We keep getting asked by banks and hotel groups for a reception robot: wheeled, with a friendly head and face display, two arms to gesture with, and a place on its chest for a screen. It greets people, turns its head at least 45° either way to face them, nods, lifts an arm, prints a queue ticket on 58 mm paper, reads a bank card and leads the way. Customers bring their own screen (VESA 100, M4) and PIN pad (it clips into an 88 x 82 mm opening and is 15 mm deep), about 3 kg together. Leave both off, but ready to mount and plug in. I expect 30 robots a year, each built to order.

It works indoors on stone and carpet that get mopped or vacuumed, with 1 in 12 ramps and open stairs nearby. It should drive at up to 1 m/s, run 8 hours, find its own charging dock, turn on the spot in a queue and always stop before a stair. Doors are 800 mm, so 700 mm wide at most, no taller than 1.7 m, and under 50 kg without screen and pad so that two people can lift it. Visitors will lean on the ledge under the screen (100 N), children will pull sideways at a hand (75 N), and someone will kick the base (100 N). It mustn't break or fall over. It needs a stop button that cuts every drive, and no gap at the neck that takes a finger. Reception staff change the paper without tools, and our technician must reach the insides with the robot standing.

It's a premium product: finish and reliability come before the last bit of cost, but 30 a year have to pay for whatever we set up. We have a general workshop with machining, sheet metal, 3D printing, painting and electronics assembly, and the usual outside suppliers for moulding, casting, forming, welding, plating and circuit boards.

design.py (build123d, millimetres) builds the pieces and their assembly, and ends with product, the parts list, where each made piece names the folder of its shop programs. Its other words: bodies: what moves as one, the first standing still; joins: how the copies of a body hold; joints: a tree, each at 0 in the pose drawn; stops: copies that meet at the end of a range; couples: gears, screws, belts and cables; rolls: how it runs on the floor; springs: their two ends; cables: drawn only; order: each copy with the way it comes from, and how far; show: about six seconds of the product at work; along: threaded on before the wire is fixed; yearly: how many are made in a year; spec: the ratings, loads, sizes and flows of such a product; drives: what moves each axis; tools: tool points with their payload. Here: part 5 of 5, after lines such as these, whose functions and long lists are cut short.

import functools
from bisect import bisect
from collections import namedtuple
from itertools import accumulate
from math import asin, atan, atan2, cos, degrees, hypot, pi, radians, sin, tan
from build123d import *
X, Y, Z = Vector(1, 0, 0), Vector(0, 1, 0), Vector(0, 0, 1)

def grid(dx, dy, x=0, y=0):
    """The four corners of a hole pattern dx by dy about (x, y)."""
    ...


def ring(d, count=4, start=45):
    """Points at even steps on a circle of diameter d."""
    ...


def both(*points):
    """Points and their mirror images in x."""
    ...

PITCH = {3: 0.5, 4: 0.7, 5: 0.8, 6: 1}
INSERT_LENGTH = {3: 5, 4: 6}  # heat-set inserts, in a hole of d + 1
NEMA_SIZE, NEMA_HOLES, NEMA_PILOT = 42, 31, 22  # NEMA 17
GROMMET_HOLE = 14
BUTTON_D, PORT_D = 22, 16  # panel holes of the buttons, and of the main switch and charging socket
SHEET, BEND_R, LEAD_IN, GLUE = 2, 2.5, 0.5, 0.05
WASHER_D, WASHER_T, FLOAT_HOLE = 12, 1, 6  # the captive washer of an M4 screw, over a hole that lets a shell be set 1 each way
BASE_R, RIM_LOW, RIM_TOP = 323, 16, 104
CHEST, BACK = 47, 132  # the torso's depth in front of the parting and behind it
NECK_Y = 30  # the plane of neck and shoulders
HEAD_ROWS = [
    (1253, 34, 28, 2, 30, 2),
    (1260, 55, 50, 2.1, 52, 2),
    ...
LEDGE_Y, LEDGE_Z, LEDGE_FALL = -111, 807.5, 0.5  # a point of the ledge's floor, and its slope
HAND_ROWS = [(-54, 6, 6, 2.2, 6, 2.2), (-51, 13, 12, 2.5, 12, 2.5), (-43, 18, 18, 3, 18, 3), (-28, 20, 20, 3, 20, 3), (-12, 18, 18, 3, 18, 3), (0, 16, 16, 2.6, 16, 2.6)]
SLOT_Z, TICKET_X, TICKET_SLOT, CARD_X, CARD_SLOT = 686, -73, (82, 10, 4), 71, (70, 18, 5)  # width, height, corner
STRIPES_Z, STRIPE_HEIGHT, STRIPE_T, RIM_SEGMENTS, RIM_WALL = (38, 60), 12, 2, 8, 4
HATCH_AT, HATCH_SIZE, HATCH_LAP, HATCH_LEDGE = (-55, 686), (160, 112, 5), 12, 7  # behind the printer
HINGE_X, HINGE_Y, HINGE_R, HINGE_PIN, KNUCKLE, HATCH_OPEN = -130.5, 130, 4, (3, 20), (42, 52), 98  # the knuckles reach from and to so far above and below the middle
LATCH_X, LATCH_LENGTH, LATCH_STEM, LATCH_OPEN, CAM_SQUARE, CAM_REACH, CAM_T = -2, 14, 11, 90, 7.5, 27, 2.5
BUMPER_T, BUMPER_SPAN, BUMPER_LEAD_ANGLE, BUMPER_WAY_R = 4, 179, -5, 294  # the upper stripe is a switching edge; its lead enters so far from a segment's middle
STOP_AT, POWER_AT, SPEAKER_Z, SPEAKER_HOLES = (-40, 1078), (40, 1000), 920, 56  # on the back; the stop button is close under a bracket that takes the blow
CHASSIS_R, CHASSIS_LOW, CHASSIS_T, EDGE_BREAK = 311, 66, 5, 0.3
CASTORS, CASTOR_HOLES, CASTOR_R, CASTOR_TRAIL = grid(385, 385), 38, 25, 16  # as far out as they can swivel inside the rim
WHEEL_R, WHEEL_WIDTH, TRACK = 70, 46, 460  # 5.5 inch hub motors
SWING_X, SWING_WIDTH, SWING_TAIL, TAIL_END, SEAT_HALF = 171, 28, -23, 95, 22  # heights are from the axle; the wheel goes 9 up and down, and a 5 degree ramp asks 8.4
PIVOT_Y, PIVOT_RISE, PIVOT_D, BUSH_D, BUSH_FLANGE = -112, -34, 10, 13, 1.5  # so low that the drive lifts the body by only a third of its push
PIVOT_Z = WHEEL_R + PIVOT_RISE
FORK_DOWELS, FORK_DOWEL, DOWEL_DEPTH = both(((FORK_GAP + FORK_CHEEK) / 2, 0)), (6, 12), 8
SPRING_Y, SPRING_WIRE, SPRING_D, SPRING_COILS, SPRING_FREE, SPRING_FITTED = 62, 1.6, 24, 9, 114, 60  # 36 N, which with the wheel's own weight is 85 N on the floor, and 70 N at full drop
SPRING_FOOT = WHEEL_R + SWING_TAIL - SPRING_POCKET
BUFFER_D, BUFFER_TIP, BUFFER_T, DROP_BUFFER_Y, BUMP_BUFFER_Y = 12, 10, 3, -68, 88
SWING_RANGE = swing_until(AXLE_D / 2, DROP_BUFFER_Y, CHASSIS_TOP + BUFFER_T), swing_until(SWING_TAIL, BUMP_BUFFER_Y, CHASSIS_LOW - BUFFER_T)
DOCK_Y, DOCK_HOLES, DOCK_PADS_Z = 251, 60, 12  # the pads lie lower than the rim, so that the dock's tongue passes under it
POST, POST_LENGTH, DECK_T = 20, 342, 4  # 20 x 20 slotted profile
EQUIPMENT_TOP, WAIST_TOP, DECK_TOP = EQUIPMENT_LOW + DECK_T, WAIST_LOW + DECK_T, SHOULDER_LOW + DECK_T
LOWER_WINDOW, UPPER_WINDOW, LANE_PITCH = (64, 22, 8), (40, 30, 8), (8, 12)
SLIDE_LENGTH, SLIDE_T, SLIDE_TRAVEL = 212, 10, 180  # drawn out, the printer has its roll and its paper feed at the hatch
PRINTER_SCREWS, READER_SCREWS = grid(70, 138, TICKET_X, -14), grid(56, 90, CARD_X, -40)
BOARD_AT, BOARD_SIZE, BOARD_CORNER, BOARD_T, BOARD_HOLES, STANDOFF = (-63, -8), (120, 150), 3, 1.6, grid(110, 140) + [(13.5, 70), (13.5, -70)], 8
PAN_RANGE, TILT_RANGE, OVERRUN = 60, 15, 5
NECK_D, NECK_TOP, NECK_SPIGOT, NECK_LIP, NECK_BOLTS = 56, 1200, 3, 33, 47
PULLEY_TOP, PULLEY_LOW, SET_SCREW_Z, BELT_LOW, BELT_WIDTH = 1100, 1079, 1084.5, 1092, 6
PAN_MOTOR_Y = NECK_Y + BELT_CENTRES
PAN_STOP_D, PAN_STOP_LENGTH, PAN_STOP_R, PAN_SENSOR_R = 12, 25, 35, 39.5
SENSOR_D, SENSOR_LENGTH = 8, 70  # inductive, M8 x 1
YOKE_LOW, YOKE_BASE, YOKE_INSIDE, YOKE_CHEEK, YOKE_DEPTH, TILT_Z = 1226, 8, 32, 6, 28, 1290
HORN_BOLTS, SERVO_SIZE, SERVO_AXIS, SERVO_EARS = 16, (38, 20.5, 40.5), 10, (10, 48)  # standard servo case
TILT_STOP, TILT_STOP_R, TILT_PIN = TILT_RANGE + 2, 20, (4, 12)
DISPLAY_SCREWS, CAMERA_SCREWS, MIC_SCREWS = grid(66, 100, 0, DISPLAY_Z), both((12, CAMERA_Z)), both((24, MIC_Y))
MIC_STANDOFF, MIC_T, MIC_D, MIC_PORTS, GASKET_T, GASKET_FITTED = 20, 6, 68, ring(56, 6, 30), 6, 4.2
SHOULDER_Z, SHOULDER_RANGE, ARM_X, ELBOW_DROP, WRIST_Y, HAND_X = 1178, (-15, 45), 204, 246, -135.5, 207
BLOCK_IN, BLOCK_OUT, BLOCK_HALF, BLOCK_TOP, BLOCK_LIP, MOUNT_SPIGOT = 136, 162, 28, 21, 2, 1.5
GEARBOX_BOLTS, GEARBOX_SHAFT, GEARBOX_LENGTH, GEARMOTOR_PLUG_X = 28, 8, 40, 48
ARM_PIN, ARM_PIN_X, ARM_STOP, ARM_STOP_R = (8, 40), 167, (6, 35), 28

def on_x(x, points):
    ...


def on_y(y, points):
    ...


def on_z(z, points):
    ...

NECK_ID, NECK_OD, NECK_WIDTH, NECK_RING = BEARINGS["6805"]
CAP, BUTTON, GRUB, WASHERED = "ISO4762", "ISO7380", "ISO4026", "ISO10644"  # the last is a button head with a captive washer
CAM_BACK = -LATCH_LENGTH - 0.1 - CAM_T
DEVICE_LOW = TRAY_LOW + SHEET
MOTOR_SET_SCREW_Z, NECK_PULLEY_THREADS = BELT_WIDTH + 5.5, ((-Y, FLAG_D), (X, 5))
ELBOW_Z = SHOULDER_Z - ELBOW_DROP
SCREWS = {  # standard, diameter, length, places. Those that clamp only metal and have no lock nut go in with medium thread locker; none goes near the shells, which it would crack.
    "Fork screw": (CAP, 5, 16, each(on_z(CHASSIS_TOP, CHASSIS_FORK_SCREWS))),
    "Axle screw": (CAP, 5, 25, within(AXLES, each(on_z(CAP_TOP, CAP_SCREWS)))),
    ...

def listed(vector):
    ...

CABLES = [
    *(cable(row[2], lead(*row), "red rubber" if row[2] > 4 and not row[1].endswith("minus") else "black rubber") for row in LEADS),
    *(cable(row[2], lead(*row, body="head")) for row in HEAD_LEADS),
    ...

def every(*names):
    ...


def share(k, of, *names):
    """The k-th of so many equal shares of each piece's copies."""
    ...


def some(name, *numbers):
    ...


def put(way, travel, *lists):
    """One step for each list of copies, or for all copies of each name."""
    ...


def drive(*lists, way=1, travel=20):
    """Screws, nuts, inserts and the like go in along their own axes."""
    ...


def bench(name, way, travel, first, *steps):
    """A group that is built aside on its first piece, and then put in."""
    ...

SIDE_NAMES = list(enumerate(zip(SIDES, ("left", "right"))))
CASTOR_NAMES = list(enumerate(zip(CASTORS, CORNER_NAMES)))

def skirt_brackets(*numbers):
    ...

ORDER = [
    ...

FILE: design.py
    *bench("back of the head", Y, 120, every("Head rear"), put(X, 30, "Left ear"), put(-X, 30, "Right ear")), *drive("Head rear screw"),
    # The rear covers go on last. Eight screws take them off again, with the robot standing, and open battery, fuses, boards, belt, drives and the screws of cradle and screen.
    *skirt_brackets(3, 4), *drive(some("Skirt screw", 3, 4)),
    *bench("rear skirt", Y, 355, every("Skirt rear"),
           bench("hatch", -Y, 40, every("Hatch frame"), put(Y, 20, "Hatch"), drive("Hinge pin", way=-1, travel=25),
                 put(Y, 25, every("Hatch latch", "Latch knob")), drive(some("Panel nut", 6)), put(-Y, 10, "Latch cam"), drive("Cam screw"))),
    *drive(some("Hem screw", 1, 2)),
    *bench("rear torso", Y, 150, every("Torso rear"), put(Y, 60, every("Stop button", "Power button")), drive("Button nut", travel=55), put(-Y, 20, "Speaker"), drive("Speaker screw")),
    *drive("Back screw"),
]

WHITE, BLUE, NAVY, DARK, SILVER = "white paint", "#16266e paint", "#27324a paint", "#2a2c30 paint", "#b9bcc2 paint"
MADE = {  # material and finish: the pieces
    ("mild steel S235", "zinc steel"): ("Chassis plate",),
    ("aluminium 6061-T6", "aluminium"): ("Equipment deck", "Waist deck", "Shoulder deck", "Arm plate", "Neck cap", "Swing arm", "Axle cap", "Pivot fork", "Spring guide", "Skid", "Cradle boss",
                                         "Neck housing", "Neck spacer", "Neck shaft", "Pulley spacer", "Yoke", "Idler sleeve", "Shoulder block", "Motor mount", "Shoulder spacer"),
    ("aluminium 6061-T6", WHITE): ("Upper screen spacer",),
    ("aluminium 6061-T6", BLUE): ("Lower screen spacer",),
    ("aluminium 6063-T6", "aluminium"): ("Post",),
    ("aluminium 5052-H32", "aluminium"): ("Battery tray", "Battery strap", "Port bracket", "Shell bracket", "Device tray", "Screen bracket", "Coupler hanger", "Servo bracket", "Idler bracket", "Face plate"),
    ("stainless steel 303", "stainless steel"): ("Pivot pin", "Shoulder shaft", "Shoulder collar"),
    ("spring steel", "steel"): ("Wheel spring",),
    ("ABS", WHITE): ("Skirt front", "Skirt rear", "Torso front", "Torso rear"),
    ("ABS", BLUE): ("Cradle",),
    ("ABS", "white plastic"): ("Ledge boss",),
    ("PA12", WHITE): ("Rim segment", "Hatch", "Collar", "Head front", "Head rear", "Upper arm shell", "Forearm shell"),
    ("PA12", "white plastic"): ("Skirt foot", "Lap strip", "Torso strip", "Hatch frame"),
    ("PA12", NAVY): ("Left ear", "Right ear", "Upper arm cover", "Forearm cover"),
    ("PA12", SILVER): ("Left hand", "Right hand"),
    ("PA12", DARK): ("Side pod",),
    ("acrylic", "#141c3c plastic"): ("Rim strip",),
    ("resin", "#0b0c10 tinted plastic"): ("Visor",),
    ("foam", "black rubber"): ("Microphone gasket",),
    ("FR4", "green plastic"): ("Control board",),
}
STANDARD = {
    **{name: f"{standard} M{d}x{length}" for name, (standard, d, length, _) in SCREWS.items() if standard != WASHERED},
    **{name: f"ISO2338 {d}x{length}" for name, (d, length) in (("Fork dowel", FORK_DOWEL), ("Hinge pin", HINGE_PIN), ("Tilt stop", TILT_PIN), ("Arm pin", ARM_PIN), ("Arm stop", ARM_STOP))},
    **{f"{name} buffer": f"FOOT {BUFFER_D}x{BUFFER_T}" for name in ("Drop", "Bump")},
    **{f"{name} insert": f"INSERT M{d}x{INSERT_LENGTH[d]}" for name, d in (("Head", 3), ("Arm", 3), ("Pod", 3), ("Hem", 4), ("Rim", 4))},
    **{f"{name} {ring_} ring": f"BEARING {number}" for name, number in (("Neck", "6805"), ("Shoulder", "6002"), ("Idler", "688")) for ring_ in ("outer", "inner")},
    "Panel nut": "ISO4035 M16x1", "Sensor nut": "ISO4035 M8x1", "Clinch nut": "CLINCH M4", "Pivot clip": "DIN6799 8", "Arm clip": "DIN6799 12", "Small clinch nut": "CLINCH M3", "Servo nut": "ISO10511 M3",
}


def thread(d, starts, way, depth, male=False, pitch=None):
    return [{"male": male, "d": d, "pitch": pitch or PITCH[d], "from": listed(Vector(p)), "to": listed(Vector(p) + way * depth)} for p in starts]


def bought(name, grams, finish="black plastic", threads=()):
    return {"bought": name, "grams": grams, "finish": finish, **({"threads": list(threads)} if threads else {})}


def panel_thread(d):
    return thread(d, [(0, 0, 0)], -Z, 14, True, 1)


HUB_MOTOR = "brushless hub motor 5.5 inch 24 V 100 W, 3.5 N m, 10 N m peak, with Hall sensors, 1024-line encoder and spring-applied brake 3 N m"
CASTOR = "swivel castor 50 mm, polyurethane, 40 kg"
PAN_STEPPER = "NEMA 17 stepper motor 0.42 N m 1.5 A with encoder"
GEARMOTOR = "NEMA 17 stepper motor 0.28 N m 1.3 A with encoder and 20:1 planetary gearbox for 15 N m, keyed shaft"
PRINTER = "thermal ticket printer 58 mm, 12 V 3 A, on a pull-out slide with catch and cable chain"
QUARTER_TURN = "quarter-turn latch 16 mm with wing knob, 90 degree stops and spring detent"
SERVO = "bus servo 12 V 3 A, 250:1 steel gears, 2 N m rated, 5.9 N m stall, with absolute encoder"
BOUGHT = {
    **{name: bought(f"{standard} button head screw M{d} x {length} with captive washer {WASHER_D} x {WASHER_T}", 2, WHITE if name == "Hem screw" else "zinc steel", thread(d, [(0, 0, 0)], -Z, length - WASHER_T, True))
       for name, (standard, d, length, _) in SCREWS.items() if standard == WASHERED},
    "Hub stator": bought(HUB_MOTOR, 1750, "steel"),
    "Hub wheel": bought(HUB_MOTOR, 1100, "black rubber"),
    "Castor plate": bought(CASTOR, 65, "zinc steel"),
    "Castor fork": bought(CASTOR, 60, "zinc steel"),
    "Castor wheel": bought(CASTOR, 45, "grey plastic"),
    "Bush": bought("flanged sintered bronze bush 10 x 13 x 10", 5, "bronze"),
    **{f"{name} grommet": {**bought(f"rubber grommet for a {GROMMET_HOLE} mm hole in {t} mm plate", 1, "black rubber"), "material": "rubber"} for name, t in (("Chassis", CHASSIS_T), ("Deck", DECK_T), ("Head", SHEET))},
    **{f"{name} cable entry": {**bought(f"split rubber cable entry {w} x {d} with strain relief, for leads of 3 to 5 mm", 10, "black rubber"), "material": "rubber"}
       for name, (w, d, _) in (("Lower", LOWER_WINDOW), ("Upper", UPPER_WINDOW))},
    "Battery": bought("lithium battery pack 24 V 30 Ah with protection board, thermistor and switch input, 50 A", 4600, "#2a4fa0 plastic"),
    "Battery pad": {**bought("self-adhesive foam tape 25 x 6", 3, "black rubber"), "material": "foam"},
    "Main fuse": bought("two-way fuse holder with 40 A main fuse and 5 A charging fuse", 60),
    "Main switch": bought("latching main switch 16 mm, 24 V 3 A", 25, threads=panel_thread(PORT_D)),
    "Charging socket": bought("charging socket 16 mm, 30 V 5 A, with blocking diode", 20, "chrome", panel_thread(PORT_D)),
    "Screen socket": bought("panel socket 16 mm for USB-C with video and 12 V 2 A", 20, "white plastic", panel_thread(PORT_D)),
    "Pad socket": bought("panel socket 16 mm for USB 5 V", 15, "white plastic", panel_thread(PORT_D)),
    "Hatch latch": bought(QUARTER_TURN, 15, "chrome", panel_thread(PORT_D)),
    "Latch knob": bought(QUARTER_TURN, 20, "chrome", thread(4, [(0, 0, CAM_BACK + 0.2)], Z, 10.8)),
    "Latch cam": bought("cam for quarter-turn latch", 8, "zinc steel"),
    "Stop button": bought("emergency stop button 22 mm, latching, two NC contacts 24 V 3 A", 60, "#c0281e plastic", panel_thread(BUTTON_D)),
    "Power button": bought("push button 22 mm, 24 V 1 A", 35, "stainless steel", panel_thread(BUTTON_D)),
    "Button nut": bought("panel nut M22 x 1", 7, "chrome", thread(BUTTON_D, [(0, 0, 0)], Z, 4, pitch=1)),
    "Contactor": bought("contactor 24 V 50 A, coil 24 V 2 W, on a terminal block for both poles with two 7.5 A branch fuses", 220),
    "Dock contacts": bought("charging dock contact block 30 V 10 A, with fuse, blocking diode and infrared homing receiver 5 V", 140, threads=thread(4, on_z(0, both((DOCK_HOLES / 2, 0))), -Z, 10)),
    "Wheel driver": bought("two-channel hub motor servo driver 24 V, 15 A each, with two brake outputs", 450, "black paint"),
    "Stepper driver": bought("closed-loop stepper driver 9 to 40 V, 2 A, with alarm output", 90),
    "Converter": bought("DC converter 18 to 36 V in, 12 V 8 A out, with three fused outlets", 180, "aluminium"),
    "Computer": bought("fanless computer 12 V 25 W", 650, "dark grey paint"),
    "Lidar": bought("2D lidar 905 nm, 5 V 2 W", 170),
    "Cliff sensor": bought("infrared cliff sensor 20 to 200 mm, 5 V 20 mA", 6),
    "Far cliff sensor": bought("time-of-flight cliff sensor to 2 m, 4 x 4 zones over 45 x 45 degrees, 60 readings a second, switching output, 5 V 140 mA", 6),
    "Bumper edge": {**bought("rubber switching edge 12 x 4, 1010 long, with 8k2 end resistor", 54, "#141c3c plastic"), "material": "rubber"},
    "Sonar": bought("ultrasonic range sensor 40 kHz, 5 V 15 mA", 8),
    "Home sensor": bought("inductive sensor M8 x 1, 10 to 30 V, 2 mm on all metals", 20, "chrome", thread(SENSOR_D, [(0, 0, 0)], -Z, SENSOR_LENGTH - 4, True, 1)),
    "Printer": bought(PRINTER, 700),
    "Printer slide": bought(PRINTER, 350, "zinc steel", thread(4, [(x - TICKET_X, y, 0) for x, y in PRINTER_SCREWS], Z, 8)),
    "Card reader": bought("card reader, USB 5 V 0.3 A", 380, threads=thread(4, [(x - CARD_X, y, 0) for x, y in READER_SCREWS], Z, 8)),
    "Speaker": bought("speaker 4 ohm 3 W with USB amplifier", 90, threads=thread(3, on_z(0, grid(SPEAKER_HOLES, SPEAKER_HOLES)), -Z, 3)),
    **{name: bought(f"hexagon standoff M3 x {length}, male and female", length / 4, "brass", thread(3, [(0, 0, 0)], -Z, DECK_T, True) + thread(3, [(0, 0, length)], -Z, 6))
       for name, length in (("Standoff", STANDOFF), ("Microphone standoff", MIC_STANDOFF))},
    "Pan stop": bought("round steel spacer 12 x 25, tapped M6 through", 17, "zinc steel", thread(6, [(0, 0, 0)], Z, PAN_STOP_LENGTH)),
    "Neck coupler": bought("panel coupler 16 mm with two keyed plugs on each side, 30 V 3 A", 20, threads=panel_thread(PORT_D)),
    "Pan motor": bought(PAN_STEPPER, 299, "black paint", thread(3, on_z(0, grid(NEMA_HOLES, NEMA_HOLES)), -Z, 5)),
    "Pan motor shaft": bought(PAN_STEPPER, 6, "steel"),

    "Neck pulley": bought("GT2 pulley 60 teeth, bore 25, hub tapped to order", 34, "aluminium", [t for way, d in NECK_PULLEY_THREADS for t in thread(d, [way * NECK_ID / 2 + Z * (SET_SCREW_Z - BELT_LOW)], way, 6.5)]),
    "Motor pulley": bought("GT2 pulley 20 teeth, bore 5", 6, "aluminium", thread(3, [(2.5, 0, MOTOR_SET_SCREW_Z)], X, 5.5)),
    "Belt": {**bought("GT2 toothed belt 200 x 6", 2, "black rubber"), "material": "rubber"},
    "Gearmotor": bought(GEARMOTOR, 590, "black paint", thread(3, on_z(0, ring(GEARBOX_BOLTS)), -Z, 6)),
    "Gearmotor shaft": bought(GEARMOTOR, 14, "steel"),
    "Tilt servo": bought(SERVO, 68),
    "Servo horn": bought(SERVO, 6, "aluminium", thread(3, on_x(YOKE_INSIDE, ring(HORN_BOLTS)), -X, 4.2)),
    "Display": bought("5.5 inch face display with USB hub, 5 V 3 W", 160, threads=thread(3, on_y(0, DISPLAY_SCREWS), -Y, 6)),
    "Camera": bought("USB camera 2 megapixel, 5 V 1 W", 12, threads=thread(3, on_y(0, CAMERA_SCREWS), -Y, 6)),
    "Microphones": bought("USB microphone array, six microphones, 5 V 1 W", 25, "green plastic", thread(3, on_z(0, MIC_SCREWS), Z, 6)),
}
PIECES = {
    **{name: {"folder": name.lower().replace(" ", "_"), "material": material, "finish": finish} for (material, finish), names in MADE.items() for name in names},
    **{name: {"bought": standard} for name, standard in STANDARD.items()},
    **BOUGHT,
}
PIECES["Upper screen spacer"]["folder"] = PIECES["Lower screen spacer"]["folder"] = "screen_spacer"

ARM_PIECES = ("Shoulder shaft", "Shoulder inner ring", "Shoulder collar", "Shoulder set screw", "Gearmotor shaft", "Arm pin", "Arm clip", "Arm plate", "Flange screw",
              "Upper arm shell", "Upper arm cover", "Forearm shell", "Forearm cover", "Arm insert", "Arm screw", "Hand screw")
BODIES = {
    "frame": every("Chassis plate"),
    **{f"{name} swing arm": share(k, 2, "Swing arm", "Bush", "Axle cap", "Axle screw", "Hub stator") for k, (_, name) in SIDE_NAMES},
    **{f"{name} wheel": share(k, 2, "Hub wheel") for k, (_, name) in SIDE_NAMES},
    **{f"{name} castor {part}": share(k, 4, f"Castor {part}") for k, (_, name) in CASTOR_NAMES for part in ("fork", "wheel")},
    "neck": every("Neck shaft", "Neck inner ring", "Pulley spacer", "Neck pulley", "Neck set screw", "Pan flag", "Yoke", "Tilt stop", "Yoke screw", "Idler outer ring", "Servo horn", "Horn screw"),
    "pan rotor": every("Pan motor shaft", "Motor pulley", "Motor set screw"),
    "head": every("Servo bracket", "Idler bracket", "Tilt servo", "Servo screw", "Servo nut", "Idler inner ring", "Idler sleeve", "Idler screw", "Face plate", "Face screw", "Display", "Camera", "Display screw", "Microphones",
                  "Microphone standoff", "Microphone gasket", "Microphone screw", "Head grommet", "Head front", "Head insert", "Head front screw", "Visor", "Head rear", "Head rear screw", "Left ear", "Right ear")
            + some("Clinch nut", 9) + some("Small clinch nut", 1, 2, 3, 4),
    **{f"{name} arm": share(k, 2, *ARM_PIECES) + every(f"{name.title()} hand") for k, (_, name) in SIDE_NAMES},
    "hatch": every("Hatch", "Hatch latch") + some("Panel nut", 6),
    "latch": every("Latch knob", "Latch cam", "Cam screw"),
    "printer": every("Printer"),
}


def joins(word, items, hosts):
    """Each host takes an equal share of the items."""
    items, hosts = (every(v) if isinstance(v, str) else v for v in (items, hosts))
    return [[item, hosts[k * len(hosts) // len(items)], word] for k, item in enumerate(items)]


SKIRTS = every("Skirt front", "Skirt rear")
JOINS = [
    *joins("press", "Bush", "Swing arm"),  # the bushes come 0.03 over their reamed bore, and are drawn at its size
    *joins("press", "Idler outer ring", "Yoke"),
    *joins("press", "Fork dowel", "Chassis plate"),  # the dowels are m6 in holes reamed H7, and are drawn at their holes' size
    *joins("press", "Tilt stop", "Yoke"), *joins("press", "Arm pin", "Shoulder shaft"), *joins("press", "Arm stop", "Shoulder block"),
    *joins("press", every("Upper screen spacer", "Lower screen spacer"), "Screen bracket"),
    *joins("press", "Neck inner ring", "Neck shaft"),  # push fits, so that the shaft draws out by hand
    *joins("press", "Small clinch nut", 2 * every("Servo bracket") + 2 * every("Idler bracket") + 6 * every("Device tray")),
    *joins("press", "Clinch nut", some("Shell bracket", 1, 2, 3, 4, 7, 8, 9, 10) + every("Idler bracket") + 4 * every("Device tray")),
    # The knurled inserts are melted in
    *joins("press", "Head insert", "Head front"), *joins("press", "Pod insert", "Side pod"), *joins("press", "Hem insert", "Skirt foot"), *joins("press", "Rim insert", "Rim segment"),
    *joins("press", "Arm insert", [copy for k in (0, 1) for copy in share(k, 2, "Upper arm cover", "Forearm cover")]),
    *joins("glue", every("Drop buffer", "Bump buffer"), "Chassis plate"), *joins("glue", "Battery pad", "Battery strap"), *joins("glue", "Microphone gasket", "Microphones"),
    *joins("glue", every("Shell bracket")[:6], SKIRTS + every("Torso front")), *joins("glue", "Torso strip", "Torso front"),
    *joins("glue", "Rim segment", every("Rim segment")[1:] + some("Rim segment", 1)),
    *joins("glue", 4 * some("Bumper edge", 2) + 4 * some("Bumper edge", 1), "Rim segment"),
    *joins("glue", every("Lap strip", "Side pod"), "Skirt front"), *joins("glue", "Hatch frame", "Skirt rear"), *joins("glue", "Hinge pin", "Hatch frame"), *joins("glue", "Rim strip", "Rim segment"),
    *joins("glue", every("Cradle boss", "Ledge boss"), "Cradle"), *joins("glue", "Visor", "Head front"), *joins("glue", every("Left ear", "Right ear"), "Head rear"),
]


def hinge(name, on, moves, point, axis, limits=None, **more):
    return {"name": name, "type": "hinge", "on": on, "moves": moves, "at": list(point), "axis": listed(axis), **({"range": list(limits)} if limits else {}), **more}


JOINTS = [
    *(hinge(f"{name} swing", "frame", f"{name} swing arm", (side * SWING_X, PIVOT_Y, PIVOT_Z), X, SWING_RANGE) for _, (side, name) in SIDE_NAMES),
    *(hinge(f"{name} wheel", f"{name} swing arm", f"{name} wheel", (side * TRACK / 2, 0, WHEEL_R), X) for _, (side, name) in SIDE_NAMES),
    *(hinge(f"{name} swivel", "frame", f"{name} castor fork", (x, y, CHASSIS_LOW - 10), Z) for _, ((x, y), name) in CASTOR_NAMES),
    *(hinge(f"{name} castor", f"{name} castor fork", f"{name} castor wheel", (x, y + CASTOR_TRAIL, CASTOR_R), X) for _, ((x, y), name) in CASTOR_NAMES),
    hinge("pan", "frame", "neck", (0, NECK_Y, NECK_TOP), Z, (-PAN_RANGE, PAN_RANGE)),
    hinge("pan rotor", "frame", "pan rotor", (0, PAN_MOTOR_Y, DECK_TOP), Z),
    hinge("tilt", "neck", "head", (0, NECK_Y, TILT_Z), X, (-TILT_RANGE, TILT_RANGE)),
    *(hinge(f"{name} shoulder", "frame", f"{name} arm", (side * BLOCK_OUT, NECK_Y, SHOULDER_Z), -X, SHOULDER_RANGE) for _, (side, name) in SIDE_NAMES),
    hinge("latch", "hatch", "latch", (LATCH_X, BACK, HATCH_AT[1]), Y, (0, LATCH_OPEN), holds_by=every("Latch knob", "Hatch latch")),
    hinge("hatch", "frame", "hatch", (HINGE_X, HINGE_Y, HATCH_AT[1]), Z, (0, HATCH_OPEN), after={"latch": LATCH_OPEN}, holds_by=every("Latch cam", "Hatch frame")),
    {"name": "printer", "type": "slide", "on": "frame", "moves": "printer", "at": [TICKET_X, 0, DEVICE_LOW + SLIDE_T], "axis": listed(Y), "range": [0, SLIDE_TRAVEL],
     "after": {"latch": LATCH_OPEN, "hatch": HATCH_OPEN}, "holds_by": every("Printer", "Printer slide")},
]

product = {
    "name": "Reception robot with chest screen cradle",
    "yearly": 30,
    "pieces": PIECES,
    "bodies": BODIES,
    "joins": JOINS,
    "joints": JOINTS,
    "stops": [*({"joint": f"{name} swing", "at": angle, "between": share(k, 2, *pair)}
                for k, (_, name) in SIDE_NAMES for angle, pair in zip(SWING_RANGE, (("Axle cap", "Drop buffer"), ("Swing arm", "Bump buffer")))),
              *({"joint": "hatch", "at": angle, "between": every("Hatch", "Hatch frame")} for angle in (0, HATCH_OPEN))],
    "springs": [{"copy": f"Wheel spring-{k + 1}", "from": ["frame", [side * SWING_X, SPRING_Y, SPRING_FOOT + SPRING_FITTED]], "to": [f"{name} swing arm", [side * SWING_X, SPRING_Y, SPRING_FOOT]]}
                for k, (side, name) in SIDE_NAMES],
    "couples": [{"follows": "pan rotor", "drive": "pan", "between": every("Motor pulley", "Neck pulley"), "belt": "Belt-1"}],
    "rolls": {"along": [0, -1, 0], "wheels": [[f"{name} wheel", f"Hub wheel-{k + 1}"] for k, (_, name) in SIDE_NAMES] + [[f"{name} castor", f"Castor wheel-{k + 1}"] for k, (_, name) in CASTOR_NAMES]},
    # The controller starts and stops the base at 0.5 m/s2. It drives ahead at up to 1 m/s over floor that the far cliff sensor has seen,
    # and creeps at 0.2 m/s where only the four near ones guard it, as when it backs onto its dock. Near the stairs on its map it slows to 0.5 m/s. It limits the tilt servo to 1 N m.
    "drives": [
        *({"joint": f"{name} wheel", "by": share(k, 2, "Hub stator", "Hub wheel"), "rated": 3.5, "peak": 10, "speed": 816, "brake": True} for k, (_, name) in SIDE_NAMES),
        {"joint": "pan", "by": every("Pan motor", "Pan motor shaft"), "rated": 1, "peak": 1.2, "speed": 60},
        {"joint": "tilt", "by": every("Tilt servo", "Servo horn"), "rated": 2, "peak": 5.9, "speed": 40},
        *({"joint": f"{name} shoulder", "by": share(k, 2, "Gearmotor", "Gearmotor shaft"), "rated": 4, "peak": 4.5, "speed": 30} for k, (_, name) in SIDE_NAMES),
    ],
    # The hands only gesture.
    "tools": [{"on": f"{name.title()} hand-1", "at": [side * HAND_X, NECK_Y + WRIST_Y + HAND_ROWS[0][0], ELBOW_Z], "payload_kg": 0} for _, (side, name) in SIDE_NAMES],
    # Rails. With every load at its peak the battery gives 38 A.
    #   24 V live (21 to 29.4 V): battery (30 Ah, 50 A), which the main switch turns on; 40 A main fuse; terminal block, 7.5 A to the control board.
    #   24 V switched, 33 A at most: through the 50 A contactor to the wheel driver, and by 7.5 A to the control board. Its coil hangs on the stop button and on a transistor of the board,
    #     so the stop button cuts every drive, and the wheels' brakes fall in.
    #   Charging: the socket through its diode and a 5 A fuse, the dock contacts through their own diode and fuse, to the battery's charge inputs.
    #   12 V, 8 A: converter, fused with 5 A on the board, for computer (2.1 A), printer (3 A) and screen (2 A).   12 V switched, 3 A, and 5 V, 1 A: regulators on the board.
    #   The leads of 6 from battery to wheel driver are single cores of 6 mm2, one for each pole. Each other cable stands for all its cores, both poles among them
    # Loads
    #   Hub motors (4.5 A, 13 A peak each) with Hall sensors, encoders and brakes (0.4 A): wheel driver on 24 V switched, one lead with phases of 1.5 mm2 through each axle; data from the computer.
    #   Pan stepper (1.5 A) and shoulder steppers (1.3 A), all with encoders: a closed-loop driver each, with 24 V switched through a 3 A fuse, step, direction and alarm from the board.
    #   Tilt servo and its encoder (3 A at stall): 12 V switched and bus from the board, through coupler and neck.
    #   Three home sensors (24 V live); five sonars, four near cliff sensors and the far one, two bumper edges and the dock's receiver (5 V); stop button: inputs of the board, which opens the contactor at a drop or a touch.
    #   Lidar, printer, card reader, board, speaker, power button, and the sockets for screen and PIN pad: computer.   Display: computer, through coupler and neck; camera and microphones on its hub.
    "cables": CABLES,
    "order": ORDER,
    "show": [
        {"move": {"roll": 450}, "seconds": 1.5},
        {"move": {"pan": 45, "left shoulder": 40}, "seconds": 1},
        {"move": {"tilt": 15}, "seconds": 0.5},
        {"move": {"tilt": -10, "pan": -45, "left shoulder": -10, "right shoulder": 45}, "seconds": 1.6},
        {"move": {"tilt": 0, "pan": 0, "left shoulder": 0, "right shoulder": 0, "roll": 0}, "seconds": 1.6},
    ],
    "spec": {"grams": 45600, "size": [*2 * [2 * (BASE_R - STRIPE_T + BUMPER_T)], HEAD_ROWS[-1][0]], "volts": 24, "run_hours": 8, "mates": [["Screen bracket-1", "VESA 100"]],
             "loads": [{"on": "Cradle-1", "newtons": 100, "way": [0, 0, -1], "at": [-28, LEDGE_Y, LEDGE_Z]},  # a visitor leans on the ledge
                       {"on": "Left hand-1", "newtons": 75, "way": [1, 0, 0]},  # a child pulls at a hand
                       {"on": "Rim segment-6", "newtons": 100, "way": [0, 1, 0]}]},  # a kick
}
